Environmental laboratories measure traces of volatile compounds in water and soil. Someone now has to load each sample by hand, day and night. They need a bench-top purge-and-trap concentrator with a vial carousel that works through a full load unattended. It draws water samples from their vials, but purges soil inside its own closed, warmed and stirred vial. It collects the vapours on a cooled sorbent trap, then heats the trap and sends them through a hot line to a gas chromatograph on its right.

Samples come in 40 mL vials, 27.5 mm across and 100 mm high with their 25 mm septum caps. Gases and liquids arrive at the rear in 1/8 inch tube, and mains by a C13 lead. The room is at 20 °C, and spills of water and methanol must be expected. The carousel stands open, within reach of hands.

The maker is a small sheet-metal and machining shop, which builds 120 a year. It has no moulds or dies of its own for a product, and one fitter assembles each instrument.

| Need | Target or limit |
|---|---|
| Vials in one load | 72, 5 kg when full |
| Water sample | 25 mL |
| Soil vial | 80 °C, stirred |
| Sorbent trap | −30 °C to collect, 400 °C to bake |
| Pressure in glassware | 0.2 MPa at most |
| Hot line outside the case | at least 0.9 m |
| Bench space, line parked | 1,100 wide × 600 deep × 700 high, mm |
| Mass, without vials | 45 kg at most |
| Supply | 220 V, 1,400 W |
| Push of open moving parts on a hand | 150 N at most (site safety rule) |

---

**Getting 72 vials under one needle**

I start with the carousel, because it sets the size. Neighbouring pockets need about 30.8 mm of pitch. All 72 in one ring would need a radius of 72 × 30.8 / 2π = 353 mm, so a rack 750 mm across, and the bench gives me 600. Three rings of 24, at radii of 180, 149 and 118 mm, fit in a 404 mm rack. With 28.8 mm pockets, the thinnest web is 2.0 mm, on the inner ring.

Three rings mean that either the needle or the carousel must also move radially. A moving needle would drag its heater, stirrer and a gas tube at 120 °C along. I keep all of that fixed and slide the carousel. Moves of 84, 115 and 146 mm bring the three rings over one lift rod. At zero, the rack's rim is 28 mm clear of the needle head, so the rack lifts straight off after one screw.

For the same reason the vial rises to the needle. A rod with a 14 mm rubber pad passes an 18 mm hole in the rack's floor and lifts the vial 138 mm into a heated sleeve. The 180 mm stroke takes the pad down below the deck before the rack moves.

**What the axes must push**

The slide carries about 10 kg on two 12 mm profile rails with four blocks. At 1 m/s² that is 10 N plus seal drag, against 80 N rated. The hand limit matters more than the load. I use a NEMA 17 motor on a Tr8 × 2 screw and set its microstepping driver to a peak of 0.5 A. From 0.55 N m with 2 A in both phases, that leaves 0.55 / √2 × 0.5 / 2 = 0.1 N m. With a screw efficiency of 0.35 to 0.45, 2π × 0.1 / 0.002 gives 110 to 140 N. The screw locks itself, so there is no brake.

The carousel turns on a NEMA 23 motor and a 72:15 belt, which makes one pocket exactly 40 full steps. Rack and vials have an inertia near 0.16 kg m². Reaching 5 rpm in 0.2 s takes 0.4 N m, against 2 N m. If the pad misses its hole, 140 N at 180 mm tips the spindle with 25 N m. Over the 26 mm between the two 6005 bearings that is 970 N each, well inside their static rating of some 6.5 kN. A cross pin drives the rack with 0.03 mm of play over 40 mm, which becomes 0.14 mm either way at the outer ring. The sleeve's 2.2 mm lead-in takes that and the vial's play in its pocket.

The lift uses the same motor, screw and rail. Its worst load comes at the top. The spring that strips the vial off the needles has a rate of 0.33 N/mm and is then squeezed by 127 mm, so it pushes with 42 N. The moving parts add about 4 N. Of the rated 100 N, at least 50 N remain to pierce the septum, whose resistance has to be measured. The arm reaches 135 mm from rail to rod. A jam at 140 N loads its two blocks, 60 mm apart, with 315 N each sideways, and the screw's 24 mm offset adds 56 N, against 2.84 kN.

**The needle station**

Two concentric needles serve both methods. For water, gas enters between them and pushes the sample out through the inner one. For soil, gas enters by the inner needle and leaves by the outer. Both end in a cone and open at the side, so they cut no core from the septum. The inner ports stand 19.5 mm above the vial's underside. About 9 mL stay below them, which leaves enough for a 25 mL sample.

The rod occupies the place under the vial where a magnetic stirrer would sit. So the magnets turn round the vial, level with its bottom, in a hub on two thin bearings outside the sleeve. A NEMA 14 motor drives it by a round belt.

The heater block is about 0.6 kg of aluminium. Two 125 W cartridges warm it by 60 K in 0.6 × 900 × 60 / 250 = 130 s, before losses. It hangs on steatite spacers from a steel bracket.

**Cold trap beside hot valve**

The right-hand tower holds most of the parts that carry gas or liquid. Behind a door are the bought syringe pump, with its six-port selector, and the purge tube, where both can be reached. On a shelf above stand the oven for the six-port valve and the sorbent trap. The oven is lined with 10 to 12 mm of glass felt, and the valve's actuator stays outside on a standoff. The water trap sits below the shelf, away from the oven, because it must be cool while the sample is purged; a 40 mm fan does that.

Two two-stage thermoelectric modules cool the trap's block. Their heat sink is a closed duct, through which the tower's fan blows room air. A 5 V transformer heats the trap's tube directly, so the cold block isn't heated on purpose, though some heat leaks into it.

**Body and processes**

At 120 a year without moulds, the body is laser-cut and folded sheet. The covers and inner walls come to about 2.2 m². In 1.5 mm 5052 aluminium that is 9 kg. In steel it would be 26 kg and would take the instrument from 38 to about 55 kg, over the limit. Of the large sheets, only the plinth is steel. On the painted panels, cut edges are brushed before bending and powder coating. Clinch nuts let one fitter close almost every seam from one side.

Housing, spindle and sleeve are turned, with the bearing seats of housing and spindle each cut in one set-up. Beams, carriage and manifolds are milled 6061. The needle block, its cap and the purge head touch the sample, so they are 316 stainless steel. The rack's plates are laser cut, chamfered and anodised.

Spindle and rod share one slot in the deck. A raised collar on the bearing cap keeps spills that land there out of the bearings, and three holes in the plinth let them run away. Liquid running down the spindle can still pass the collar's 0.5 mm gap; a slinger ring has to be added.

**Leads and tubes**

Mains runs along the rear of the floor, except for the leads to the 12 V supply, and most signals run along the front. Only two cables move; they hang in a loop between clamps on carriage and plinth. Three gas tubes have heating sleeves. They stay out of the looms, and the only wires in their grommets are insulated with silicone, PTFE or glass braid.

**Assembly and service**

Plinth and electrics come first, then the slide with its finished carriage, then the bulkhead with the lift already on it. Base covers, needle station, service bay, shelf and oven follow. The hot line is joined while the oven is half open. Outer covers and rack go on last. To change the trap, the tower's rear panel comes off once its tubes are undone, one more screw comes out through the bay's floor, and the side cover, with its earth lead unplugged, slides out to the rear past the hot line.

**Check against the brief**

- 72 vials, 5 kg: met, 3 × 24, one for the rinse blank.
- 25 mL of water: met only with a second short stroke; one full stroke of 60 mm in a 23 mm bore draws 24.9 mL.
- Soil at 80 °C, stirred: to be tested; the block gets there, but the liquid lags behind, and the soil may hold the stir bar back.
- Trap at −30 °C: to be tested. I estimate −32 °C, which is little margin.
- Trap at 400 °C: to be tested. I have up to 115 W, and estimate that 50 to 70 W leak into the cold block. Whether the block then stays below its 105 °C cut-out has to be worked out.
- Glassware at 0.2 MPa: met for the purge gas, since the regulator gives 0.15 MPa at most. Should it fail, the relief valve only starts to open at 0.2 MPa, so its setting must come down. In the pump's glass syringe, the motor's full current would push with 290 N on 415 mm² if a tube blocked, which makes 0.7 MPa. I set it to a quarter, so the plunger stalls at 0.25 × 290 = 73 N, or 0.18 MPa. That meets the limit; whether it still moves the seal at a useful speed has to be tested.
- Hot line: met, about 1.0 m outside.
- Bench space: met, about 990 × 525 × 604 mm with the line parked and the door shut. That leaves 75 mm of depth for tubes and the mains plug.
- Mass: met, 38 kg.
- 1,400 W: to be measured; I calculate about 1,370 W, provided the controller never runs cooler and trap heater together. That is 520 W for the 24 V supply at 90% efficiency, 720 W for the mains heaters and 130 W for the trap with its transformer's losses. Heaters 5% over their rating would add 36 W and break the limit, so the controller must hold one back.
- 150 N on a hand: to be measured; I calculate 140 N at most from the motor's torque, to which the rotor's momentum has yet to be added.
- 120 a year: met in method, with no moulds or dies; fitting time is not costed, and still has to be worked out.
- Rear connections: met, eight 1/8 inch unions and a C14 inlet.
- Spills: not shown; whether they stay off the mains parts has to be tested, and the venting of methanol vapour worked out.
- Unattended running: to be tested over a full load.

The mains switch and the breaker's lever are both at the rear, which alone won't do beside an open carousel. So a latching stop button stands on the deck's front left corner, 75 mm clear of the rack, where it adds nothing to the depth. It cuts the 24 V to the board that drives slide, carousel, lift and stirrer. Releasing it moves nothing; the run has to be started again on the screen.

One need is still missed: the screws of slide and lift lock themselves, and would go on gripping a trapped hand after the stop. A way to back them off without power has to be worked out, for both screws lie behind covers. The model below doesn't have it yet, and I won't release it until it does.

Two more weak spots stay open. Apart from the screen's, signal plugs with the same pin count are told apart only by their place. A slide motor in the carousel's socket would get 1.5 A and push with up to 420 N, so the motor plugs need different keys. The needle is rinsed in a blank vial, which takes a pocket from the samples. The buyer has to be asked whether 71 will do; otherwise a rinse port is needed.

design.py (build123d, millimetres) builds the pieces and their assembly, and ends with product, the parts list, where each made piece names the folder of its shop programs. Its other words: bodies: what moves as one, the first standing still; joins: how the copies of a body hold; joints: a tree, each at 0 in the pose drawn; stops: copies that meet at the end of a range; couples: gears, screws, belts and cables; followers: pushed along until they touch; springs: their two ends; cables: drawn only; order: each copy with the way it comes from, and how far; show: about six seconds of the product at work; yearly: how many are made in a year; spec: the ratings, loads, sizes and flows of such a product; drives: what moves each axis; tools: tool points with their payload; unit: two parts of one bought reducer or screw. Part 1 of 6:

FILE: design.py
"""Purge-and-trap concentrator with a sliding carousel for 72 vials of 40 mL."""
import math

from build123d import *


# ---- Sheet metal: x runs from the left end, y from the middle of the depth, z from the bench
T, R = 1.52, 1.6  # covers and chassis: thickness and inner bend radius
K = T + R
HEAVY, HEAVY_R = 3.04, 3.2  # brackets and rack plates
FLANGE, FIX = 18, 11  # a flange, and its screws from the outer face
WIDE_FLANGE, WIDE_FIX = 32, 24  # flanges that reach past a side rail
DEEP_FLANGE, DEEP_FIX = 28, 21  # flanges that reach past the window and the screen
HEAVY_FLANGE, HEAVY_FIX = 32, 21
GAP = 0.3  # between neighbouring panels
RELIEF = 1.6
EDGE_BREAK = 0.3  # cut edges that a hand meets: brushed on the panels, chamfered on the rack's plates
CLEAR = {3: 3.4, 4: 4.5, 5: 5.5, 6: 6.6}
CLINCH = {3: 4.2, 4: 5.4, 6: 8.7}  # holes for self-clinching nuts and standoffs
PITCH = {3: 0.5, 4: 0.7, 5: 0.8, 6: 1, 8: 1.25}
TAP_DRILL = {3: 2.5, 4: 3.3, 5: 4.2, 6: 5, 8: 6.8}
PIN_PRESS, PIN_BOND = 0.02, 0.03  # reamed under a pressed pin's size, and over a bonded one's
GROMMET_HOLE, GROMMET_BORE, GROMMET_D, GROMMET_LIP = 25, 19, 31, 2
PORT_HOLE, PORT_BORE, PORT_D = 20, 15, 25  # the small grommet
SPACER_D, SPACER_L, SPACER_SEAT = 8, 16, 2  # steatite spacers under the heated blocks, each in a seat
SPACER_GAP = SPACER_L - SPACER_SEAT
RISER_L = 16  # hexagon spacers under the bay and the tank
GUIDE_EDGE = 2  # the shoulder that each profile rail is laid against
CLAMP_AXIS, CLAMP_W, CLAMP_FIX, CLAMP_T = 3, 10, 10, 2  # cable clamps: from the seat to the cable, width, from the cable to the screw, tab

# ---- Body
WIDTH, HALF, HEIGHT = 870, 250, 570
PLINTH_Z, SKIRT_Z = 30, 1
UNDER = PLINTH_Z - T
INNER = HALF - T
FLANGE_END = HALF - FLANGE - 2
SIDE_RAIL_W, SIDE_RAIL_FIX = 18, 12
SIDE_RAIL_SCREWS = (-130, 0, 110)
NOTCHES, NOTCH_H = ((-240, -165), (136, 215)), 11
FEET = [(x, y) for x in (50, 508, 815) for y in (-205, 205)] + [(x, y) for x in (170, 490) for y in (-62, 62)]  # four of them under the slide
FOOT_D = 24
SEAM_Z, DECK_Z, BAND_X = 172, 247, 9
BACKING_AT, BACKING_L = (FLANGE + GAP + 2 - HALF, SEAM_Z), 16  # studs behind the two flanges at the seam
DECK_SLOT_X, DECK_SLOT_W = (274, 648), 34
TOWER_X = 666
TOWER_IN = TOWER_X + T
TOWER_MID = (TOWER_X + WIDTH) / 2
COVER_R = 4
SIDE_VENTS = [(y, 130) for y in range(-180, 1, 12)]
VENT_L, VENT_W = 60, 4
BASE_GROMMETS = [(y, 72) for y in (-126, -92, -56, 52, 88)] + [(y, 104) for y in (-108, -72)]  # y, z: signals in front, mains behind
HEAD_GROMMETS = [(0, 540), (116, 520), (-104, 472)]
ARM_SLOT_W, ARM_SLOT_Z = 14, (38, 240)
SILL_X = (40, 626)  # the rear panel of the base is screwed to it from behind
COVER_SCREW, ACCESS_D = (846, -205), 10  # the tower cover's front screw, reached through the floor of the bay
DRAINS, DRAIN_D = [(x, 0) for x in (290, 423, 556)], 8  # spills from the deck's slot leave through the plinth
STOP_AT, STOP_D, STOP_H, STOP_L, STOP_THREAD_L = (80, -210), 22, 28, 45, 15  # stop button on the deck, clear of the rack

# ---- Screen, door and service bay
BEZEL_W, BEZEL_H, BEZEL_T, BEZEL_R, BEZEL_EDGE = 201, 131, 8, 9, 1
SCREEN_Z, SCREEN_W, SCREEN_H = 498.5, 154, 86
GLASS_W, GLASS_H, GLASS_T = 165, 100, 6  # 7 inch touch panel
SCREEN_SCREWS = [(x, z) for x in (-88, 88) for z in (-55, 55)]
OPENING_X, OPENING_Z = (687, 847), (48, 413)
DOOR_X, DOOR_Z, DOOR_T, DOOR_SWING = (690, 846), (49, 411.5), 4, 115
DOOR_MID = sum(DOOR_Z) / 2
FINGER_R, FINGER_DEPTH = 14, 10
PIVOT, PIVOT_D, PIVOT_L, PIVOT_WASHER = (698, -243), 3, 14, 1.4
HINGE_W, HINGE_H, HINGE_T, HINGE_PITCH = 16, 10, 6.5, 9
HINGE_Z = (DOOR_Z[0] + HINGE_H / 2, DOOR_Z[1] - HINGE_H / 2)
CATCH, CATCH_D, CATCH_T = (842, DOOR_MID + 24), 6, 3
STRIKE_W, STRIKE_H, STRIKE_T = 8, 14, 0.76
DOOR_STOP_X, DOOR_STOP_H = (839, 862), 70
FINGER_ROOM = (16, 30)  # cut from the stop's lip behind the door's notch
BAY_Y, BAY_FRONT, BAY_X = -160, -248, 865
BAY_Z = (PLINTH_Z + RISER_L, OPENING_Z[1] + T)
BAY_POST = (845, -176)
BAY_PORTS = [(724, 384), (788, 316), (812, 396), (797, 200)]  # tubes and leads into the bay
TRAY_AT, TRAY_L, TRAY_W, TRAY_H, TRAY_WALL, TRAY_R = (776, -202), 128, 70, 11, 2.5, 9
TRAY_CHAMFER = 1.5  # it rides over the sill
PUMP_AT, PUMP_W, PUMP_H, PUMP_DEPTH = (725, 236), 65, 253, 100
PUMP_SCREWS = [(x, z) for x in (-42, 42) for z in (-100, 100)]
PUMP_CASE_H, SELECTOR_Z, SYRINGE_Y, SYRINGE_STROKE = 237, 85, -22, 60
PURGE_AT, PURGE_SIZE = (812, 340), (50, 46, 32)
PURGE_LEGS, PURGE_Y, PURGE_SCREWS = (-15, 15), -33, [(0, 8), (0, 24)]
PURGE_PORT, PURGE_PORT_D, PURGE_PORT_HOLE = (PURGE_LEGS[0], 17), 3.5, 12  # the gas outlet in the back, and its hole in the liner
PURGE_SOCKET, PURGE_NECK, PURGE_FLOOR, PURGE_WALL = 6, 10, 170, 1.2  # from the head to the glass; its legs, the depth of its chamber, its wall
JACKET_L, JACKET_MOUTH = 90, 16
REGULATOR_AT = (805, 90)

# ---- Head
HEAD_X, HEAD_Z = 523, (350, 566)
HEAD_FLOOR_Z, HEAD_RELIEF_Y = 359, 215  # the vials pass under this
HEAD_VENTS = [(545 + 10 * i + 5 * (j % 2), 12 * j) for j in range(19) for i in range(11 - j % 2)]
HEAD_VENT_D = 3
WINDOW_X, WINDOW_Z = (531.5, 656), (357, 555.5)
STRIP_LAP, STRIP_W, STRIP_T, STRIP_LAND = 3.5, 9, 7, 1
STRIP_SECTION = [(-STRIP_LAP, 0), (0, 0), (STRIP_W, STRIP_T - STRIP_LAND), (STRIP_W, STRIP_T), (-STRIP_LAP, STRIP_T)]
PANE_T, PANE_INSET = 3, 1.5
EYE_Y, EYE_X, EYE_Z = -130, 635, (292, 352)  # bracket of the reflective sensor under the head
EYE_AT, EYE_PITCH, EYE_LEAD = (648, 334), 25.4, (644, -136)
FIBRE_AT, FIBRE_STEM = (540, -40), 5.5  # the sensor's fibre head looks down on the caps; the slide brings each ring under it

# ---- Transfer line
GLAND_AT, GLAND_THREAD = (-130, 545), 20
GLAND_PLATE_Y, GLAND_PLATE_Z, GLAND_LEG_X = -83, (519, 561), 858
STAYS, STAY_D, STAY_L = [(-205, 505), (-75, 505)], 8, GLAND_LEG_X - T - TOWER_IN  # take a pull on the line to the bulkhead
COLLAR_D, COLLAR_L = 30, 7
HOSE_D, HOSE_X, HOSE_BEND, HOSE_END_Z = 24, 977, 26, 590
CLIP_Y, CLIP_Z, CLIP_OUT = 108, 536, 22
CLIP_W, CLIP_L, CLIP_H, CLIP_BACK, CLIP_BACK_H = 34, 36, 10, 7, 26
CLIP_BORE, CLIP_MOUTH = 22, 18  # they squeeze the line's foam jacket
END_SLEEVE_D = 27  # the line's hard end, which rests on the clip
GLAND_BORE, CORE_D, CORE_END_X, TAIL_END_X = 14, 8, 800, 750  # the heated core and its leads pass the gland; a bare tail reaches into the oven
CLIP_SCREWS = [(y, 18) for y in (-10, 10)]
HOSE_LOOP = [(HOSE_X, GLAND_AT[0], 230), (976, -116, 172), (972, -76, 148), (954, -32, 168), (935, 4, 218), (914, 58, 342), (899, 94, 440), (WIDTH + CLIP_OUT, CLIP_Y, 525)]

# ---- Rack and vials
RACK_X, RACK_D, RINGS, ROWS = 293, 404, (180, 149, 118), 24
RACK_Z = (251, 304.5, 334)  # undersides of the three plates
POCKET_D, PUSH_HOLE_D = 28.8, 18
POSTS, POST_R, POST_D, POST_THREAD_L = 8, 196.5, 6, 9
POST_L, TUBE_L = RACK_Z[1] - RACK_Z[0] - HEAVY, RACK_Z[2] - RACK_Z[1] - HEAVY
BOSS_D, BOSS_BORE, BOSS_DEPTH, BOSS_SCREW_R, RACK_EYE_D = 50, 20, 34, 19, 26
DRIVE_PIN_D, DRIVE_PIN_L, DRIVE_PIN_Z, DRIVE_PIN_OUT = 4, 40, 258, 23  # it drives at both ends, and its longer end lets the rack go on one way only
DRIVE_PLAY, DOWEL_D, DOWEL_L, DOWEL_DEPTH, DOWEL_PLAY = 0.03, 3, 10, 7, 0.02  # the slot on that pin; two dowels clock the pockets to the boss
DOWEL_SLOT_L = 4  # the second dowel stands in a slot that points at the first, so their distance is free
VIAL_D, VIAL_H, CAP_D, CAP_H = 27.5, 100, 25, 17  # 40 mL VOA vial with a 24-400 cap
VIAL_Z = RACK_Z[0] + HEAVY

# ---- Axis 1, the slide
SLIDE_RANGE = (-2, 152)
STAND_X, STAND_H, STAND_HALF, SCREW_Z = (155, 505), 111, 80, 100
BEAM_X, BEAM_Y, BEAM_W, BEAM_H = (111, 549), 62, 20, 16
BEAM_Z = PLINTH_Z + STAND_H
BEAM_SCREWS = (STAND_X[0] - HEAVY_FIX, STAND_X[1] + HEAVY_FIX)
PILLARS_X, PILLAR_L = (117, 543), 80  # with their pads they back the deck
RAIL_L, RAIL_W, RAIL_H, RAIL_PITCH, RAIL_SINK = 275, 12, 8, 25, 4.5  # miniature profile rail 12
RAIL_SCREWS = range(-125, 126, 2 * RAIL_PITCH)
BLOCK_H, BLOCK_L, BLOCK_W = 13, 34.7, 27
BLOCK_SCREWS = [(u, v) for u in (-7.5, 7.5) for v in (-10, 10)]
BLOCK_GRIP = 5  # what the blocks' screws clamp
BUFFER_D, BUFFER_H = 10, 12
BUFFER_AT = (RAIL_L + BUFFER_D) / 2
SLIDE_RAIL_X, SLIDE_BLOCKS = 343, (-68, 18)
CARRIAGE_Z, CARRIAGE_T = BEAM_Z + BEAM_H + BLOCK_H, 8
CARRIAGE_X, CARRIAGE_HALF, TONGUE_HALF, CARRIAGE_R = (-153, -90, 68), 78, 46, 8
LEAD_SCREW_L, LEAD, NUT_BARREL, NUT_SCREW_R, NUT_FLANGE = 220, 2, 10.2, 8, 3.5  # Tr8 x 2
NUT_BRACKET_X, NUT_BRACKET_HALF, NUT_BRACKET_SCREWS = -112, 18, (-10, 10)
NEMA = {14: (35, 28, 26, 22, 5, 22), 17: (42.3, 48, 31, 22, 8, LEAD_SCREW_L), 23: (56.4, 56, 47.14, 38.1, 6.35, 21)}  # side, length, hole square, pilot, shaft, shaft length
FORK_PITCH, FORK_AHEAD, FORK_BASE = 7, 9, 3  # slotted optical sensor
FLAG_W, FLAG_LEG, FLAG_BLADE, FLAG_FIX, FLAG_PITCH = 16, 23, 17, 16, 8
SLIDE_FLAG = (-143, -24)
HOME_Y = SLIDE_FLAG[1] - T / 2
MOTOR_CLAMP, INDEX_CLAMP = (-129.5, -30), (-38, -48)  # on the carriage: x, y of the motor's cable and y, z of the sensor's
CABLE_BRACKETS, CABLE_BRACKET_W, CABLE_BRACKET_H, CABLE_CLAMP_Z = [(250, -96), (423, -96)], 32, 50, 42
CABLE_BRACKET_SCREWS = [(x, FIX) for x in (-8, 8)]

# ---- Axis 2, the carousel
BELT_PITCH, BELT_TEETH, BELT_W, PULLEY_TEETH = 3, 100, 9, (72, 15)  # HTD 3M
BELT_CENTRES, BELT_TAKE_UP, BELT_Z = 80.07, 4, 161.65
PULLEY_FACE, PULLEY_RIM = 10.3, 1.2
HOUSING_Z = CARRIAGE_Z + CARRIAGE_T
BEARING_BORE, BEARING_D, BEARING_W = 25, 47, 12  # 6005
BEARING_Z, BEARING_GAP = 2, 14
HOUSING_D, HOUSING_H, HOUSING_LIP, HOUSING_PILOT, HOUSING_PILOT_L = 62, 42, 42, 54, 4
HOUSING_FLANGE_D, HOUSING_FLANGE_T = 84, 6
HOUSING_SCREWS = [(x, y) for x in (-25.5, 25.5) for y in (-25.5, 25.5)]
CAP_SCREW_R, CAP_T, CAP_COLLAR_D, CAP_COLLAR_H = 27.25, 4, 38, 12
BEARING_TOP = BEARING_Z + 2 * BEARING_W + BEARING_GAP
SPINDLE_Z, SPINDLE_END_D, SPINDLE_D, SPINDLE_TOP, SPINDLE_FLAT = 143.8, 15, 30, 285, 6.5
PULLEY_TOP = BELT_Z + PULLEY_FACE / 2 + PULLEY_RIM
BIG_HUB_L, SMALL_HUB_L = 10.3, 7
DISC_Z = PULLEY_TOP - PULLEY_FACE - 2 * PULLEY_RIM - BIG_HUB_L - T
LOCK_NUT_H = 9
THREAD_RELIEF, THREAD_RELIEF_D, SPINDLE_PITCH, SPINDLE_THREAD_L = (179, 181.15), 22.6, 1.5, 12
DISC_D, SLIT_W, HOME_SLIT_W, SLIT_DEPTH = 78, 2, 4, 7
INDEX_X, INDEX_HALF, INDEX_DROP = 47, 16, 36
INDEX_SCREWS = (-8, 8)

STATION_X, LIFT_STROKE = 557, 180
ROD_D, ROD_L, ROD_THREAD, ROD_THREAD_L, ROD_PAD_THREAD_L, PAD_D, PAD_H = 8, 146, 5, 11, 10, 14, 8
CUP_D, CUP_H, CUP_WALL = 28, 6, 2
ARM_Z = PLINTH_Z + BUFFER_H + LIFT_STROKE  # underside, raised
ARM_T, ARM_H, ARM_NOSE, ARM_HALF, ARM_SPAN, ARM_R = 9.53, 14, 10, 16, (-6, 85), 7
LIFT_RAIL_X, LIFT_RAIL_Z, LIFT_BLOCKS = 692, 174, (12, 72)
ARM_REACH = LIFT_RAIL_X - STATION_X
COLUMN_Y, COLUMN_T, COLUMN_X, COLUMN_Z = ARM_T / 2 + BLOCK_H, 12, 724, (34, 323)
COLUMN_SCREWS, COLUMN_TOP_SCREWS = (60, 130, 200, 290), (678, 712)
LIFT_SCREW_Y, LIFT_PLATE_T, LIFT_PLATE_FRONT = -24, 6.35, -48
NUT_BLOCK_W, NUT_BLOCK_L, NUT_BLOCK_H, NUT_BLOCK_SCREWS = 30, 32, 14, (-10.5, 10.5)
LIFT_FORK_X, LIFT_FORK_Z, LIFT_FLAG_Z = 716, (70, 278), 42
LIFT_BUFFER_X = 600
PAD_Z = ARM_Z + ARM_H + CUP_WALL + ROD_L + PAD_H

# ---- Needle station and axis 4, the stirrer
HEATER_HALF, HEATER_BACK, HEATER_Z = 26, 44, (408, 491)
HEATER_SCREWS = [(x, z) for x in (-17, 17) for z in (422, 477)]
CARTRIDGES, CARTRIDGE_D, CARTRIDGE_L = [(-17, 25), (17, 25)], 6.5, 60
PROBE_D, PROBE_L, HEATER_PROBE = 3, 20, (0, 30)  # Pt100
HEATER_SET_Z, HEATER_CUT_OUT = 462, (20, 420)
STATION_Y, STATION_X_STEPS = HEATER_BACK + SPACER_GAP, (529, 585, 645)  # the bracket's tip, and where its web widens
STATION_FOOT, STATION_SCREWS = (380, 562), (392, 470, 550)
SLEEVE_D, SLEEVE_BORE, SLEEVE_Z, SLEEVE_COLLAR_D, SLEEVE_MOUTH = 35, 28.4, (368, 537), 38, 2.2
RING_D, RING_W, RING_Z, RING_PRESS = 47, 7, 378, 0.03  # 61807 in a P7 seat, with retaining compound
CIRCLIP_D, CIRCLIP_T, CIRCLIP_SLOT = 33, 1.5, 1.6  # DIN 471 35 x 1.5
HUB_D, HUB_H, HUB_BORE, HUB_RELIEF_D = 62, 29, 40, 44
MAGNET_D, MAGNET_L, MAGNET_R, MAGNET_Z = 6, 10, 20.3, 396.5  # they point at the stir bar, one with its north pole and one with its south
CORD_D, CORD_Z = 3, 402.5  # round belt
STIR_Y, STIR_Z, STIR_HALF = -68, 416, 21
STIR_PULLEY_D, STIR_PULLEY_T, STIR_HUB_D, STIR_HUB_L = 58, 8, 16, 7
SLIDER_Z, SLIDER_H, SLIDER_SPIGOT_D, SLIDER_SPIGOT_H, SLIDER_TRAVEL = 394, 10, 22.5, 6, 99
SLIDER_BORE, SLIDER_LEAD_IN = 4.5, 1.5
SLIDER_PIN_D, SLIDER_PIN_L, SLIDER_PIN_X, SLIDER_SLOT_W = 3, 12, 5, 3.3
SPRING_D, SPRING_WIRE, SPRING_COILS, SPRING_FREE = 26, 1.6, 12, 155
NEEDLE_SPIGOT, NEEDLE_HEAD, NEEDLE_FLATS, GAS_PORT_Z, GAS_BORE = 7, 11, 29, 5.5, 2.2
NEEDLE_CAP_H, NEEDLE_CAP_R, SAMPLE_PORT_Z, NEEDLE_STOP, NEEDLE_CAP_SCREWS = 12, 6, 6, 3.5, [(-9, -9), (9, 9)]
NEEDLE_CAP_GAP = 0.5  # the cap bears on the ferrule alone, clear of the block
FERRULE_D, FERRULE_L, NEEDLE_SOCKET = 5, 3, 7  # the inner needle's ferrule, and the outer one's depth in its fitting
SPRING_L = SLEEVE_Z[1] - NEEDLE_SPIGOT - SLIDER_Z - SLIDER_H
INNER_NEEDLE, OUTER_NEEDLE = (1.6, 0.3, 409, 552), (3, 0.3, 471, 527)  # d, wall, lower end, top
SIDE_HOLE_D, SIDE_HOLE_Z = 0.8, 2.5  # both needles are closed below and open at the sides, so that they cut no core
POINT_L, POINT_LAND, NOSE_L, NOSE_LAND, NOSE_BORE, POINT_SPIGOT = 3, 0.1, 3, 0.3, 1.65, 1.1
SOIL_VALVE_D, SOIL_VALVE_L = 19, 49
PORT_THREAD, PORT_STEM, PORT_DEPTH, PASSAGE_D = 6, 6, 7.5, 2  # M6 ports; each fitting seals on the face round its port
LARGE_PORT, LARGE_STEM, LARGE_DEPTH = 8, 8, 10
FITTING_H, CAPILLARY_D, CAPILLARY_BORE = 10, 1.6, 1  # 1/16 inch tube
PURGE_DIP_L, TANK_DIP_L, DIP_STUB = 227, 160, 11  # the first ends 0.8 over the frit; each stands out of its fitting for an elbow
ELBOW_SOCKET, ELBOW_RISE, ELBOW_ARM = 8, 5, 13

# ---- Oven, sorbent trap and cooler on the shelf, water trap below it
SHELF_Z, SHELF_FRONT, SHELF_LIP_X = BAY_Z[1] + T, -215, 745
SHELF_GROMMETS = [(700, -40), (700, 0), (700, 88), (832, -48), (832, 0)]
OVEN_X, OVEN_Y, OVEN_TOP = (716, 816), (-175, -85), 562
OVEN_MID = sum(OVEN_X) / 2
OVEN_AT, OVEN_WALL_SCREWS = (OVEN_MID, sum(OVEN_Y) / 2), (OVEN_MID - 38, OVEN_MID + 38)
OVEN_COVER_SCREWS = [(x - OVEN_MID, y) for x in (OVEN_X[0] - FIX, OVEN_X[1] + FIX) for y in (-12, 12)]
OVEN_PORTS, LINE_HOLE = [(OVEN_MID + x, 524) for x in (-18, 18)], 10
LINING_T, LINING_END_T, LINING_H, LINING_W, LINING_DEPTH = 12, 10, 142, 96, 62  # glass felt on all six sides
VALVE_Z, VALVE_D, VALVE_L, VALVE_SWING = SHELF_Z + 45, 28, 32, 60
OVEN_BLOCK = (64, 22, 64)
OVEN_BLOCK_SCREWS, OVEN_CARTRIDGE_X, OVEN_CARTRIDGE_D, OVEN_PROBE_X = [(-23, -22), (0, 24)], 23, 8, -23
ACTUATOR_Y, ACTUATOR_W, ACTUATOR_SCREWS = (-65, 25), 56, [(x, y) for x in (-35, 35) for y in (-50, 10)]
# the water trap lies behind the purge head, away from the oven; a fan cools it while the sample is purged
DRIER_AT = (PURGE_AT[0] + PURGE_PORT[0], -65, PURGE_AT[1] + PURGE_PORT[1])
DRIER_X, DRIER_L, DRIER_Z, DRIER_SCREWS = (-20, 18), 66, (-16, 8), [(-20, 1), (20, 1)]
DRIER_SLOTS, DRIER_SLOT_PITCH, DRIER_SLOT_W, DRIER_SLOT_H = 10, 6, 4, 10
DRIER_TUBE_D, DRIER_TUBE_BORE, DRIER_TUBE_L, DRIER_BORE_D = 6.35, 4.5, 102, 6.5  # 1/4 inch
DRIER_CARTRIDGE_X, DRIER_CARTRIDGE_L, DRIER_PROBE_X, DRIER_SET_Y, DRIER_CUT_OUT_X = -13, 40, -12, 12, 10
DRIER_WEB_X, DRIER_WEB_TOP, DRIER_FAN_Z = DRIER_AT[0] + DRIER_X[1] + SPACER_GAP + T, DRIER_AT[2] + 15, DRIER_AT[2] - 29
REDUCER_SOCKET, REDUCER_RISE = 15, 6  # 1/4 inch compression ends
SMALL_FAN, SMALL_FAN_T, SMALL_FAN_PITCH, SMALL_FAN_HOLE, SMALL_FAN_SEAT = 40, 10, 32, 38, 46
SINK_AT, SINK_W, SINK_H, SINK_L, SINK_BASE, SINK_LEG, SINK_FOOT = (790, 147), 80, 81, 150, 6, 3, 13  # a duct, through which the tower's fan blows room air
CHANNELS, FIN_PITCH, FIN_T, FIN_H = 10, 7.6, 1.6, 70
SINK_SCREWS = [(x, y) for x in (-47, 47) for y in (-60, 60)]
PELTIER, PELTIER_T, PELTIER_Y, GASKET_W, GASKET_T, LEAD_SLOT, GASKET_HOLE = 40, 7.5, (-33, 33), 62, 10, 6, 7.5
COLD_W, COLD_H, COLD_SCREWS = 42, 12, [(x, y) for x in (-1.5 * FIN_PITCH, 1.5 * FIN_PITCH) for y in (-60, 0, 60)]
COLD_CUT_OUT = (-14, COLD_H / 2)
COLD_Z = SHELF_Z + SINK_H + PELTIER_T
COLD_SEAT, COLD_WASHER_T, TRAP_SCREWS = 5, 1.5, [(x, y) for x in (-12, 12) for y in (-40, 40)]
STRIP_X, FELT_W, FELT_T = (GASKET_W + COLD_W) / 4, (GASKET_W - COLD_W) / 2, 12
TRAP_D, TRAP_L, TRAP_GROOVE, TRAP_NUT_L, BLANKET_T = 4, 180, 4.1, 14.8, 10  # 3 mm tube in its insulating sleeve
TRAP_NUT_FLATS, TRAP_NUT_GAP = 8, 2  # the nuts carry the heating current, and block and clamp keep clear of them
TRAP_SEAT_L, NUT_RELIEF_W = SINK_L - 2 * TRAP_NUT_GAP, TRAP_NUT_FLATS + 2 * TRAP_NUT_GAP
NUT_RELIEF_Z = COLD_H - (TRAP_D + NUT_RELIEF_W) / 2

# ---- Gas and liquid parts
GAS_X, GAS_Y = 791, (40, 225)
GAS_SCREWS = (60, 205)
MANIFOLD, MANIFOLD_AT = (30, 90, 26), [(125, 270), (125, 170)]
VALVE_STATIONS, MANIFOLD_SCREWS = (-33, -11, 11, 33), [(-22, -8), (22, -8)]
GALLERY_X, OUTLET_X, SEAT_X, SEAT_LIFT = 8, 17, 13, 0.8
FLOW_AT, FLOW_SCREWS = (125, 60), [(-28, 12), (28, 12)]
TANK_AT, TANK_D, TANK_WALL, TANK_H, TANK_LID_T = (728, 160), 76.2, 1.6, 140, 7.94
TANK_BASE, TANK_SCREWS = (84, 108), [(x, y) for x in (-28, 28) for y in (-46, 46)]
TANK_PORTS = {"heater": (LARGE_PORT, 0, 16), "level": (LARGE_PORT, 0, -20), "in": (PORT_THREAD, -22, -4), "out": (PORT_THREAD, 22, -4), "relief": (PORT_THREAD, 20, 20)}  # thread, x, y
TANK_Z = PLINTH_Z + RISER_L
UNION_NAMES = ("purge gas", "drain", "methanol", "water", "bake vent", "overflow", "vent", "carrier")
UNIONS, UNION_THREAD = [(832, 72 + 28 * k) for k in range(len(UNION_NAMES))], 8

# ---- Electrics
BOARD_L, BOARD_W, BOARD_T, STANDOFF_L = 140, 100, 1.6, 8
BOARD_SCREWS = [(x, y) for x in (-65, 65) for y in (-45, 45)]
BOARD_AT = {"controller": (588, -165), "stepper": (390, -165), "heater": (588, 165)}
BOARD_Z = UNDER + STANDOFF_L
PLUGS = {  # keyed plugs and terminals on each board
    "controller": {
        "remote": (-48, 42), "base fan": (-34, 42), "tower fan": (-22, 42), "gas valves": (-6, 42), "bake valves": (14, 42), "pump": (32, 42), "valve": (48, 42),
        "vial": (-52, -42), "oven": (-40, -42), "drier": (-28, -42), "tank": (-16, -42), "purge": (-4, -42), "line": (8, -42), "trap": (20, -42), "level": (32, -42), "pressure": (48, -42),
        "stepper": (-60, 18), "heater": (-60, -18), "24 V": (62, 24), "screen": (62, 0), "flow": (62, -20)},
    "stepper": {
        "slide": (-42, 40), "carousel": (-14, 40), "lift": (14, 40), "stirrer": (42, 40), "24 V": (-62, 0), "controller": (60, -16),
        "home": (-40, -42), "index": (-24, -42), "down": (-8, -42), "up": (8, -42), "eye": (24, -42)},
    "heater": {
        "mains": (-63, 20), "trap": (-42, 41), "tank": (-24, 41), "drier": (12, 41), "oven": (30, 41), "vial": (48, 41),
        "24 V": (-52, -41), "line": (-21, -41), "controller": (0, -41), "12 V": (24, -41), "cooler": (48, -41), "purge": (-62, -24), "sleeves": (-62, -8), "guard": (62, -8)},
}
SUPPLY_24_AT, SUPPLY_24_SCREWS = (389, 165), [(x, y) for x in (-75, 75) for y in (-25, 25)]
SUPPLY_12_AT, SUPPLY_12_SCREWS = (200, -165), [(x, y) for x in (-58.5, 58.5) for y in (-38.5, 38.5)]
SUPPLY_SIZES, SUPPLY_THREADS, SUPPLY_STEP = ((225, 124, 41), (159, 97, 30)), ((4, 4), (3, 2)), 17  # thread, and how deep a screw may enter
TRANSFORMER_AT, FILTER_AT = (194, 160), (105, 175)
BREAKER_AT, BREAKER_SIZE, BREAKER_NOSE, BREAKER_SCREWS = (110, 165), (36, 80, 46), 45, [(0, -32), (0, 32)]  # its lever and test button stand out of the rear panel
EARTH_STUD_L, TAG_T, WASHER_T = 10, 0.8, 0.5
TRANSFORMER_H, TERMINAL_PITCH, FILTER_TERMINAL_Y = 40, 9.5, 25
UNIT_SCREWS = [(0, -22), (0, 22)]
INLET_AT, INLET_CUT = (50, 110), (27.5, 47.5)  # IEC C14 with switch and fuse
REMOTE_AT, REMOTE_CUT, REMOTE_PITCH = (630, 110), (19, 11.5), 25  # D-sub 9
FAN, FAN_T, FAN_PITCH = 80, 25, 71.5
BASE_FAN_AT, TOWER_FAN_AT = (420, 150), (SINK_AT[0], 457)
GRILLE = [(7 * i + 3.5 * (j % 2), 6 * j) for i in range(-6, 6) for j in range(-6, 7) if 12 < math.hypot(7 * i + 3.5 * (j % 2), 6 * j) < 35]
TOWER_GRILLE = [(9.6 * i + 4.8 * (j % 2), 8.3 * j) for i in range(-4, 5) for j in range(-4, 5) if 12 < math.hypot(9.6 * i + 4.8 * (j % 2), 8.3 * j) < 35]
GRILLE_D, TOWER_GRILLE_D = 5, 8
TOWER_VENTS = [(x, 350) for x in range(708, 830, 12)]


# ---------------------------------------------------------------- features
UP = (Align.CENTER, Align.CENTER, Align.MIN)
DOWN = (Align.CENTER, Align.CENTER, Align.MAX)
CUT = Mode.SUBTRACT


def vector(way):
    return Vector(*[int(way[0] + "1") * (axis == way[1]) for axis in "XYZ"])


def spots(way, level, points):
    """Places on the plane at level across an axis, each with its z along way; a point gives the other two coordinates."""
    k = "XYZ".index(way[1])
    return [Plane((*p[:k], level, *p[k:]), x_dir=(k > 0, k == 0, 0), z_dir=vector(way)).location for p in points]


def spot(way, level, *point):
    return spots(way, level, [point])[0]


def about(centre, points):
    return [(centre[0] + u, centre[1] + v) for u, v in points]


def ring(radius, count, first=0):
    return [(radius * math.cos(a), radius * math.sin(a)) for a in (math.radians(first + 360 * k / count) for k in range(count))]


def square(side):
    return [(u * side / 2, v * side / 2) for u in (-1, 1) for v in (-1, 1)]


def span(middle, length):
    return middle - length / 2, middle + length / 2


def across(axis, level):
    return {"X": Plane.YZ.offset(level), "Y": Plane.XZ.offset(-level), "Z": Plane.XY.offset(level)}[axis]


def block(xs, ys, zs, mode=Mode.ADD):
    with Locations(tuple(sum(s) / 2 for s in (xs, ys, zs))):
        Box(*[abs(s[1] - s[0]) for s in (xs, ys, zs)], mode=mode)


def plate(axis, ends, us, vs, radius, mode=Mode.ADD):
    """A rectangle with round corners, extruded along an axis."""
    with BuildSketch(across(axis, ends[0])) as outline:
        with Locations((sum(us) / 2, sum(vs) / 2)):
            RectangleRounded(us[1] - us[0], vs[1] - vs[0], radius)
    extrude(outline.sketch, ends[1] - ends[0], dir=vector("+" + axis), mode=mode)


def prism(axis, ends, corners, mode=Mode.ADD):
    """A polygon, extruded along an axis; a corner's third number is its radius."""
    with BuildSketch(across(axis, ends[0])) as outline:
        Polygon(*[c[:2] for c in corners], align=None)
        for c in corners:
            if len(c) > 2:
                fillet(outline.vertices().sort_by_distance((*c[:2], 0))[0], c[2])
    extrude(outline.sketch, ends[1] - ends[0], dir=vector("+" + axis), mode=mode)


def slots(axis, ends, centres, length, width, angle=0):
    with BuildSketch(across(axis, ends[0])) as outline:
        with Locations(*centres):
            SlotOverall(length, width, rotation=angle)
    extrude(outline.sketch, ends[1] - ends[0], dir=vector("+" + axis), mode=CUT)


def folded(axis, ends, corners, t=T, r=R):
    """Sheet along an axis, bent square at each corner; the corners lie on the face that is outside the first bend."""
    face = [Vector(*c) for c in corners]
    ways = [(b - a).normalized() for a, b in zip(face, face[1:])]
    turns = [a.cross(b).Z for a, b in zip(ways, ways[1:])]
    inward = [Vector(-w.Y, w.X) * turns[0] * t for w in ways]
    back = [p + a + b for p, a, b in zip(face, [Vector(), *inward], [*inward, Vector()])]
    first = [(p.X, p.Y, r + t * (turn * turns[0] > 0)) for p, turn in zip(face[1:], turns)]
    second = [(p.X, p.Y, r + t * (turn * turns[0] < 0)) for p, turn in zip(back[1:], turns)]
    prism(axis, ends, [corners[0], *first, corners[-1], (back[-1].X, back[-1].Y), *second[::-1], (back[0].X, back[0].Y)])


def chamfered(profile):
    """The points (radius, z) of a turned profile; a point's third number is the chamfer there."""
    points = []
    for before, here, after in zip(profile[-1:] + profile, profile, profile[1:] + profile[:1]):
        for other in (before, after) if len(here) > 2 else ():
            share = here[2] / math.dist(here[:2], other[:2])
            points.append(tuple(a + (b - a) * share for a, b in zip(here[:2], other[:2])))
        points += [here] * (len(here) == 2)
    return points


def turned(profile):
    with BuildSketch(Plane.XZ) as section:
        Polygon(*chamfered(profile), align=None)
    revolve(section.sketch, Axis.Z)


def rounds(places, d, length, mode=Mode.ADD):
    """Cylinders that stand on places."""
    with Locations(*places):
        Cylinder(d / 2, length, align=UP, mode=mode)


def hexagon(place, flats, length, mode=Mode.ADD):
    with BuildSketch(Plane(place)) as outline:
        RegularPolygon(flats / 2, 6, major_radius=False)
    extrude(outline.sketch, length, mode=mode)


def holes(places, d, depth):
    with Locations(*places):
        Cylinder(d / 2, depth, align=DOWN, mode=CUT)


def tapped(places, d, depth):
    """Blind threads, drilled three pitches deeper."""
    holes(places, d, depth)
    holes(places, TAP_DRILL[d], depth + 3 * PITCH[d])


def spacer_seats(places, depth):
    """A seat for a steatite spacer, with an M4 thread below it."""
    holes(places, SPACER_D + 0.1, SPACER_SEAT)
    tapped(places, 4, SPACER_SEAT + depth)


def belt_groove(pitch_radius, z):
    with BuildSketch(Plane.XZ) as section:
        with Locations((pitch_radius + CORD_D / 2, z)):
            SlotCenterToCenter(CORD_D, CORD_D)
    revolve(section.sketch, Axis.Z, mode=CUT)


def level(z):
    return [Pos(0, 0, z)]


# ---------------------------------------------------------------- screwed seams of the body
# name: (where the heads of the M4 screws bear, the thickness that they clamp, the sheets that they pass, the sheet with the clinch nuts)
SEAMS = {
    "front foot": (spots("-Z", UNDER, [(x, FIX - HALF) for x in (90, 333, 576)]), 2 * T, ["Plinth"], "Front panel"),
    "rear foot": (spots("-Z", UNDER, [(x, INNER - FIX) for x in (110, 333, 556)]), 2 * T, ["Plinth"], "Rear sill"),
    "rear sill": (spots("+Y", HALF, [(x, PLINTH_Z + FIX) for x in (60, 242, 424, 606)]), 2 * T, ["Base rear panel"], "Rear sill"),
    "left foot": (spots("-Z", UNDER, [(WIDE_FIX, y) for y in (-170, 170)]), 2 * T, ["Plinth"], "Left panel"),
    "bulkhead foot": (spots("-Z", UNDER, [(TOWER_X + FIX, y) for y in (-190, -70, 70, 190)]), 2 * T, ["Plinth"], "Bulkhead"),
    "tower foot": (spots("-Z", UNDER, [(x, FIX - HALF) for x in (730, 790)]), 2 * T, ["Plinth"], "Tower front"),
    "cover foot": (spots("+Z", PLINTH_Z + T, [COVER_SCREW]), 2 * T, ["Tower cover"], "Plinth"),
    "gas foot": (spots("-Z", UNDER, [(GAS_X - FIX, y) for y in GAS_SCREWS]), 2 * T, ["Plinth"], "Gas bracket"),
    "left stand foot": (spots("-Z", UNDER, [(BEAM_SCREWS[0], y) for y in (-BEAM_Y, BEAM_Y)]), T + HEAVY, ["Plinth"], "Slide stand-1"),
    "right stand foot": (spots("-Z", UNDER, [(BEAM_SCREWS[1], y) for y in (-BEAM_Y, BEAM_Y)]), T + HEAVY, ["Plinth"], "Slide stand-2"),
    **{f"cable bracket {k}": (spots("-Z", UNDER, about(at, CABLE_BRACKET_SCREWS)), 2 * T, ["Plinth"], f"Cable bracket-{k}") for k, at in enumerate(CABLE_BRACKETS, 1)},
    "deck left": (spots("-X", 0, [(y, DECK_Z - FIX) for y in (-170, 0, 170)]), 2 * T, ["Left panel"], "Deck"),
    "deck rear": (spots("+Y", HALF, [(x, DECK_Z - FIX) for x in (100, 333, 566)]), 2 * T, ["Base rear panel"], "Deck"),
    "deck right": (spots("+X", TOWER_IN, [(y, DECK_Z - FIX) for y in (-195, 170)]), 2 * T, ["Bulkhead"], "Deck"),
    "head floor": (spots("+X", TOWER_IN, [(y, HEAD_FLOOR_Z + FIX) for y in (-195, -110, 110, 195)]), 2 * T, ["Bulkhead"], "Head floor"),
    "head rear": (spots("+X", TOWER_IN, [(HALF - FIX, z) for z in (400, 500)]), 2 * T, ["Bulkhead"], "Head rear"),
    "head front": (spots("-X", TOWER_X - T, [(DEEP_FIX - HALF, z) for z in (395, 510)]), 3 * T, ["Head front", "Bulkhead"], "Tower front"),
    "tower front": (spots("-X", TOWER_X, [(DEEP_FIX - HALF, 290)]), 2 * T, ["Bulkhead"], "Tower front"),
    "head cover floor": (spots("-X", HEAD_X, [(y, HEAD_FLOOR_Z + FIX) for y in (-170, 170)]), 2 * T, ["Head cover"], "Head floor"),
    "head cover rear": (spots("-X", HEAD_X, [(HALF - FIX, 540)]), 2 * T, ["Head cover"], "Head rear"),
    "head cover front": (spots("-X", HEAD_X, [(DEEP_FIX - HALF, 548)]), 2 * T, ["Head cover"], "Head front"),
    "station": (spots("-X", TOWER_X - HEAVY, [(STATION_Y + HEAVY_FIX, z) for z in STATION_SCREWS]), T + HEAVY, ["Station bracket"], "Bulkhead"),
    "stirrer": (spots("-X", TOWER_X - HEAVY, [(STIR_Y + y, STIR_Z - HEAVY_FIX) for y in (-11, 11)]), T + HEAVY, ["Stirrer bracket"], "Bulkhead"),
    "eye": (spots("-X", TOWER_X - T, [(EYE_Y + FIX, z) for z in (303, 341)]), 2 * T, ["Sensor bracket"], "Bulkhead"),
    "bay": (spots("+X", TOWER_IN + T, [(BAY_Y + FIX, z) for z in (140, 280, 390)]), 2 * T, ["Bay liner"], "Bulkhead"),
    "pump": (spots("-Y", BAY_Y - HEAVY, about(PUMP_AT, PUMP_SCREWS)), T + HEAVY, [], "Bay liner"),
    "door stop": (spots("+Y", BAY_Y + T, [(DOOR_STOP_X[1] - FIX, DOOR_MID + z) for z in (-24, 24)]), 2 * T, ["Bay liner"], "Door stop"),
    "shelf left": (spots("+X", TOWER_IN + T, [(y, BAY_Z[1] + FIX) for y in (-150, 130, 200)]), 2 * T, ["Shelf"], "Bulkhead"),
    "shelf gas": (spots("+Z", SHELF_Z, [(GAS_X - FIX, y) for y in GAS_SCREWS]), 2 * T, ["Shelf"], "Gas bracket"),
    "gland front": (spots("+Z", SHELF_Z + T, [(GLAND_LEG_X - FIX, -203)]), 3 * T, ["Gland plate", "Shelf"], "Bay liner"),
    "gland rear": (spots("+Z", SHELF_Z + T, [(GLAND_LEG_X - FIX, -100)]), 2 * T, ["Gland plate"], "Shelf"),
    "oven front": (spots("+Z", SHELF_Z + T, [(x, OVEN_Y[0] - FIX) for x in OVEN_WALL_SCREWS]), 3 * T, ["Oven front wall", "Shelf"], "Bay liner"),
    "oven rear": (spots("+Z", SHELF_Z + T, [(x, OVEN_Y[1] + FIX) for x in OVEN_WALL_SCREWS]), 2 * T, ["Oven rear wall"], "Shelf"),
    "oven covers": (spots("+Z", SHELF_Z + T, about(OVEN_AT, OVEN_COVER_SCREWS)), 2 * T, [], "Shelf"),
    "actuator": (spots("+Z", SHELF_Z + HEAVY, about((OVEN_MID, 0), ACTUATOR_SCREWS)), T + HEAVY, [], "Shelf"),
    "sink": (spots("+Z", SHELF_Z + SINK_LEG, about(SINK_AT, SINK_SCREWS)), T + SINK_LEG, [], "Shelf"),
    "rear left": (spots("+Y", HALF, [(TOWER_X + FIX, z) for z in (70, 300, 535)]), 2 * T, ["Tower rear panel"], "Bulkhead"),
    "rear right": (spots("+Y", HALF, [(WIDTH - FIX, z) for z in (70, 300, 535)]), 2 * T, ["Tower rear panel"], "Tower cover"),
    "rear shelf": (spots("+Y", HALF, [(720, BAY_Z[1] + FIX)]), 2 * T, ["Tower rear panel"], "Shelf"),
}
# name: (sheet, its thickness, where the stud stands out of it)
EARTHS = {
    "inlet earth": ("Plinth", T, spot("+Z", PLINTH_Z, 75, 225)),
    "base earth": ("Plinth", T, spot("+Z", PLINTH_Z, 570, 88)),
    "deck earth": ("Deck", T, spot("-Y", INNER - T, 520, DECK_Z - FIX)),
    "bulkhead earth": ("Bulkhead", T, spot("+X", TOWER_IN, 110, 330)),
    "shelf earth": ("Shelf", T, spot("+Z", SHELF_Z, 700, 44)),
    "station earth": ("Station bracket", HEAVY, spot("+Y", STATION_Y + HEAVY, 620, 450)),
    "tower earth": ("Tower cover", T, spot("+Z", PLINTH_Z + T, 850, 205)),
    "head earth": ("Head cover", T, spot("+X", HEAD_X + T, 150, 450)),
}
BACKINGS = {"left backing": ("Left panel", T, spot("+X", T, *BACKING_AT)), "right backing": ("Bulkhead", T, spot("-X", TOWER_X, *BACKING_AT))}
STUDS = EARTHS | BACKINGS


def seam_holes(sheet):
    """Clearance holes and clinch nut holes of all seams that this sheet is part of, and the holes of its studs."""
    for holder, thick, place in STUDS.values():
        if sheet == holder:
            holes([place], 4, thick)
    for places, grip, passes, holder in SEAMS.values():
        if sheet in passes or sheet == holder:
            holes(places, CLINCH[4] if sheet == holder else CLEAR[4], grip)


def fan_opening(centre, grille, d):
    holes(spots("+Y", HALF, about(centre, grille)), d, T)
    holes(spots("+Y", HALF, about(centre, square(FAN_PITCH))), CLEAR[4], T)


def foot_notches(x, places):
    """Openings in a foot flange, which slides past the heads of the side rail's screws."""
    inward = 1 if x == 0 else -1
    centres = [(x + inward * (SIDE_RAIL_FIX + WIDE_FLANGE / 2), y) for y in places]
    slots("Z", (PLINTH_Z, PLINTH_Z + T), centres, WIDE_FLANGE + 9, 9)


# ---------------------------------------------------------------- body
RISERS = [BAY_POST] + about(TANK_AT, TANK_SCREWS)


def make_plinth():
    with BuildPart() as plinth:
        folded("X", (0, WIDTH), [(-HALF, SKIRT_Z), (-HALF, PLINTH_Z), (HALF, PLINTH_Z), (HALF, SKIRT_Z)])
        seam_holes("Plinth")
        rails = [(x, y) for x in (SIDE_RAIL_FIX, WIDTH - SIDE_RAIL_FIX) for y in SIDE_RAIL_SCREWS]
        units = about(SUPPLY_24_AT, SUPPLY_24_SCREWS) + about(FILTER_AT, UNIT_SCREWS)
        for d, points in (
            (CLEAR[4], rails + units),
            (CLEAR[3], about(SUPPLY_12_AT, SUPPLY_12_SCREWS)),
            (CLEAR[5], [TRANSFORMER_AT]),
            (CLINCH[6], FEET),
            (CLINCH[4], RISERS),
            (DRAIN_D, DRAINS + [TANK_AT]),
            (CLINCH[3], [p for at in BOARD_AT.values() for p in about(at, BOARD_SCREWS)] + [(LIFT_BUFFER_X, 0)]),
        ):
            holes(spots("+Z", PLINTH_Z, points), d, T)
    return plinth.part


def make_side_rail(screws_x):
    end, top = INNER - GAP, UNDER - SKIRT_Z
    with BuildPart() as rail:
        notches = [c for a, b in NOTCHES for c in ((a, 0), (a, NOTCH_H, 3.5), (b, NOTCH_H, 3.5), (b, 0))]
        prism("X", span(0, SIDE_RAIL_W), [(-end, 0), *notches, (end, 0), (end, top, 2), (-end, top, 2)])
        tapped(spots("+Z", top, [(screws_x, y) for y in SIDE_RAIL_SCREWS]), 4, 10)
    return rail.part


def make_left_rail():
    return make_side_rail(SIDE_RAIL_FIX - SIDE_RAIL_W / 2)


def make_right_rail():
    return make_side_rail(SIDE_RAIL_W / 2 - SIDE_RAIL_FIX)


def make_front_panel():
    top = SEAM_Z - GAP
    with BuildPart() as panel:
        folded("X", (T + GAP, TOWER_X - GAP), [(FLANGE - HALF, PLINTH_Z), (-HALF, PLINTH_Z), (-HALF, top), (FLANGE - HALF, top)])
        block((0, FLANGE), (-HALF, -INNER), (PLINTH_Z + K, top - K))
        seam_holes("Front panel")
    return panel.part


def make_left_panel():
    with BuildPart() as panel:
        block((0, T), (K - HALF, INNER - GAP), (PLINTH_Z + K, DECK_Z))
        folded("Y", (-FLANGE_END, FLANGE_END), [(WIDE_FLANGE, PLINTH_Z), (0, PLINTH_Z), (0, SEAM_Z)])
        folded("Z", (SEAM_Z + GAP, DECK_Z), [(BAND_X - GAP, -HALF), (0, -HALF), (0, 0)])
        foot_notches(0, SIDE_RAIL_SCREWS)
        slots("X", (0, T), SIDE_VENTS, VENT_L, VENT_W, 90)
        seam_holes("Left panel")
    return panel.part


def make_rear_sill():
    with BuildPart() as sill:
        folded("X", SILL_X, [(INNER - FLANGE, PLINTH_Z), (INNER, PLINTH_Z), (INNER, PLINTH_Z + FLANGE)])
        seam_holes("Rear sill")
    return sill.part


def make_base_rear_panel():
    with BuildPart() as panel:
        block((0, TOWER_X - GAP), (INNER, HALF), (PLINTH_Z, DECK_Z))
        for at, size in ((INLET_AT, INLET_CUT), (REMOTE_AT, REMOTE_CUT), (BREAKER_AT, (BREAKER_SIZE[0] + 1, BREAKER_NOSE + 1))):
            plate("Y", (INNER, HALF), span(at[0], size[0]), span(at[1], size[1]), 1, CUT)
        holes(spots("+Y", HALF, about(BREAKER_AT, BREAKER_SCREWS)), CLEAR[4], T)
        holes(spots("+Y", HALF, [(x, REMOTE_AT[1]) for x in span(REMOTE_AT[0], REMOTE_PITCH)]), CLEAR[3], T)
        fan_opening(BASE_FAN_AT, GRILLE, GRILLE_D)
        seam_holes("Base rear panel")
    return panel.part


def make_deck():
    low, right = DECK_Z - FLANGE, TOWER_X - K
    with BuildPart() as deck:
        folded("X", (BAND_X + GAP, right), [(FLANGE - HALF, SEAM_Z + GAP), (-HALF, SEAM_Z + GAP), (-HALF, DECK_Z), (INNER, DECK_Z), (INNER, low)])
        block((right, TOWER_X - GAP), (-HALF, -INNER), (SEAM_Z + GAP + K, DECK_Z - K))
        folded("Y", (K - HALF, INNER - K), [(T, low), (T, DECK_Z), (right, DECK_Z)])
        for ends in ((K - HALF, -ARM_SLOT_W), (ARM_SLOT_W, INNER - K)):
            folded("Y", ends, [(RACK_X, DECK_Z), (TOWER_X, DECK_Z), (TOWER_X, low)])
        slots("Z", (DECK_Z - T, DECK_Z), [(sum(DECK_SLOT_X) / 2, 0)], DECK_SLOT_X[1] - DECK_SLOT_X[0], DECK_SLOT_W)
        holes(spots("+Z", DECK_Z, [STOP_AT]), STOP_D + 0.3, T)
        seam_holes("Deck")
    return deck.part

def make_bulkhead():
    top, lip = HEIGHT - T, TOWER_X + FLANGE
    with BuildPart() as wall:
        block((TOWER_X, TOWER_IN), (-HALF, 0), (PLINTH_Z + K, top - K))
        folded("Y", (DEEP_FLANGE + 2 - HALF, FLANGE_END), [(lip, PLINTH_Z), (TOWER_X, PLINTH_Z), (TOWER_X, top), (lip, top)])
        folded("Z", (PLINTH_Z + K, top - K), [(TOWER_X, 0), (TOWER_X, INNER), (lip, INNER)])
        plate("X", (TOWER_X, TOWER_IN), span(0, ARM_SLOT_W), ARM_SLOT_Z, 2, CUT)
        holes(spots("-X", TOWER_X, BASE_GROMMETS + HEAD_GROMMETS), GROMMET_HOLE, T)
        holes(spots("-X", TOWER_X, [(COLUMN_Y + COLUMN_T / 2, z) for z in COLUMN_SCREWS] + STAYS), CLEAR[4], T)
        seam_holes("Bulkhead")
    return wall.part


def make_tower_front():
    left, right, top = TOWER_IN, WIDTH - T, HEIGHT - T
    with BuildPart() as front:
        folded("Z", (PLINTH_Z + K, top - K), [(left, DEEP_FLANGE - HALF), (left, -HALF), (TOWER_MID, -HALF)])
        folded("Z", (PLINTH_Z + K, top - K - 1), [(TOWER_MID, -HALF), (right, -HALF), (right, FLANGE - HALF)])
        folded("X", (left + K, right - K - 1), [(FLANGE - HALF, PLINTH_Z), (-HALF, PLINTH_Z), (-HALF, top), (FLANGE - HALF, top)])
        plate("Y", (-HALF, -INNER), OPENING_X, OPENING_Z, 1, CUT)
        plate("Y", (-HALF, -INNER), span(TOWER_MID, GLASS_W + 2), span(SCREEN_Z, GLASS_H + 2), 2, CUT)
        holes(spots("-Y", -HALF, about((TOWER_MID, SCREEN_Z), SCREEN_SCREWS)), CLEAR[3], T)
        seam_holes("Tower front")
    return front.part


def make_tower_cover():
    side = (WIDTH - T, WIDTH)
    with BuildPart() as cover:
        folded("Y", (-HALF, INNER - K), [(TOWER_X, HEIGHT), (WIDTH, HEIGHT), (WIDTH, PLINTH_Z + K)], r=COVER_R)
        block((TOWER_X, WIDTH - COVER_R - T), (0, INNER), (HEIGHT - T, HEIGHT))
        folded("Y", (-FLANGE_END, FLANGE_END), [(WIDTH - WIDE_FLANGE, PLINTH_Z), (WIDTH, PLINTH_Z), (WIDTH, SEAM_Z)])
        folded("Z", (PLINTH_Z + K, HEIGHT - COVER_R - T), [(WIDTH, 0), (WIDTH, INNER), (WIDTH - FLANGE, INNER)])
        block(side, (-HALF, -FLANGE_END), (PLINTH_Z, PLINTH_Z + K))
        block(side, (-FLANGE_END - RELIEF, -FLANGE_END), (PLINTH_Z, PLINTH_Z + K + T), CUT)
        plate("X", side, (-HALF - 2, GLAND_PLATE_Y), GLAND_PLATE_Z, 1, CUT)
        foot_notches(WIDTH, (*SIDE_RAIL_SCREWS, BAY_POST[1]))
        holes(spots("+X", WIDTH, about((CLIP_Y, CLIP_Z), CLIP_SCREWS)), CLEAR[3], T)
        seam_holes("Tower cover")
    return cover.part


def make_tower_rear_panel():
    with BuildPart() as panel:
        prism("Y", (INNER, HALF), [(TOWER_X, PLINTH_Z), (WIDTH, PLINTH_Z), (WIDTH, HEIGHT, COVER_R + T), (TOWER_X, HEIGHT)])
        fan_opening(TOWER_FAN_AT, TOWER_GRILLE, TOWER_GRILLE_D)
        slots("Y", (INNER, HALF), TOWER_VENTS, VENT_L, VENT_W, 90)
        holes(spots("+Y", HALF, UNIONS), UNION_THREAD + 0.4, T)
        seam_holes("Tower rear panel")
    return panel.part


def make_gland_plate():
    low, high, rear = GLAND_PLATE_Z[0] + 2 * GAP, GLAND_PLATE_Z[1] - 2 * GAP, GLAND_PLATE_Y - 2 * GAP
    with BuildPart() as cheek:
        folded("Y", (SHELF_FRONT, rear), [(WIDTH, high), (WIDTH, low), (GLAND_LEG_X, low), (GLAND_LEG_X, SHELF_Z), (GLAND_LEG_X - FLANGE, SHELF_Z)])
        block((WIDTH - T, WIDTH), (-HALF, SHELF_FRONT), (low, high))
        block((WIDTH - T, WIDTH), (SHELF_FRONT - RELIEF, SHELF_FRONT), (low, low + K + T), CUT)
        block((GLAND_LEG_X - T, GLAND_LEG_X), (rear, STAYS[1][0] + STAY_D), span(STAYS[1][1], 2 * STAY_D))
        holes(spots("+X", WIDTH, [GLAND_AT]), GLAND_THREAD + 0.5, T)
        holes(spots("+X", GLAND_LEG_X, STAYS), CLEAR[4], T)
        seam_holes("Gland plate")
    return cheek.part


def make_stay():
    with BuildPart() as stay:
        rounds(level(0), STAY_D, STAY_L)
        tapped([spot("-Z", 0, 0, 0), spot("+Z", STAY_L, 0, 0)], 4, 9)
    return stay.part


COLLAR = [(GLAND_THREAD / 2 + 0.2, 0, 0.4), (COLLAR_D / 2, 0, 0.4), (COLLAR_D / 2, COLLAR_L, 0.8), (GLAND_THREAD / 2 + 0.2, COLLAR_L, 0.4)]


def make_gland_collar():
    with BuildPart() as collar:
        turned(COLLAR)
    return collar.part


def make_hose_clip():
    half = CLIP_W / 2
    with BuildPart() as clip:
        prism("Z", (0, CLIP_H), [(0, -half), (CLIP_L, -half, 2), (CLIP_L, half, 2), (0, half)])
        block((0, CLIP_BACK), (-half, half), (CLIP_H, CLIP_BACK_H))
        holes(spots("+Z", CLIP_H, [(CLIP_OUT, 0)]), CLIP_BORE, CLIP_H)
        throat, lips = CLIP_MOUTH / 2, CLIP_MOUTH / 2 + 2
        prism("Z", (0, CLIP_H), [(CLIP_OUT, -throat), (CLIP_L - 6, -throat), (CLIP_L, -lips), (CLIP_L, lips), (CLIP_L - 6, throat), (CLIP_OUT, throat)], CUT)
        holes(spots("-X", 0, CLIP_SCREWS), 3, CLIP_BACK)
    return clip.part
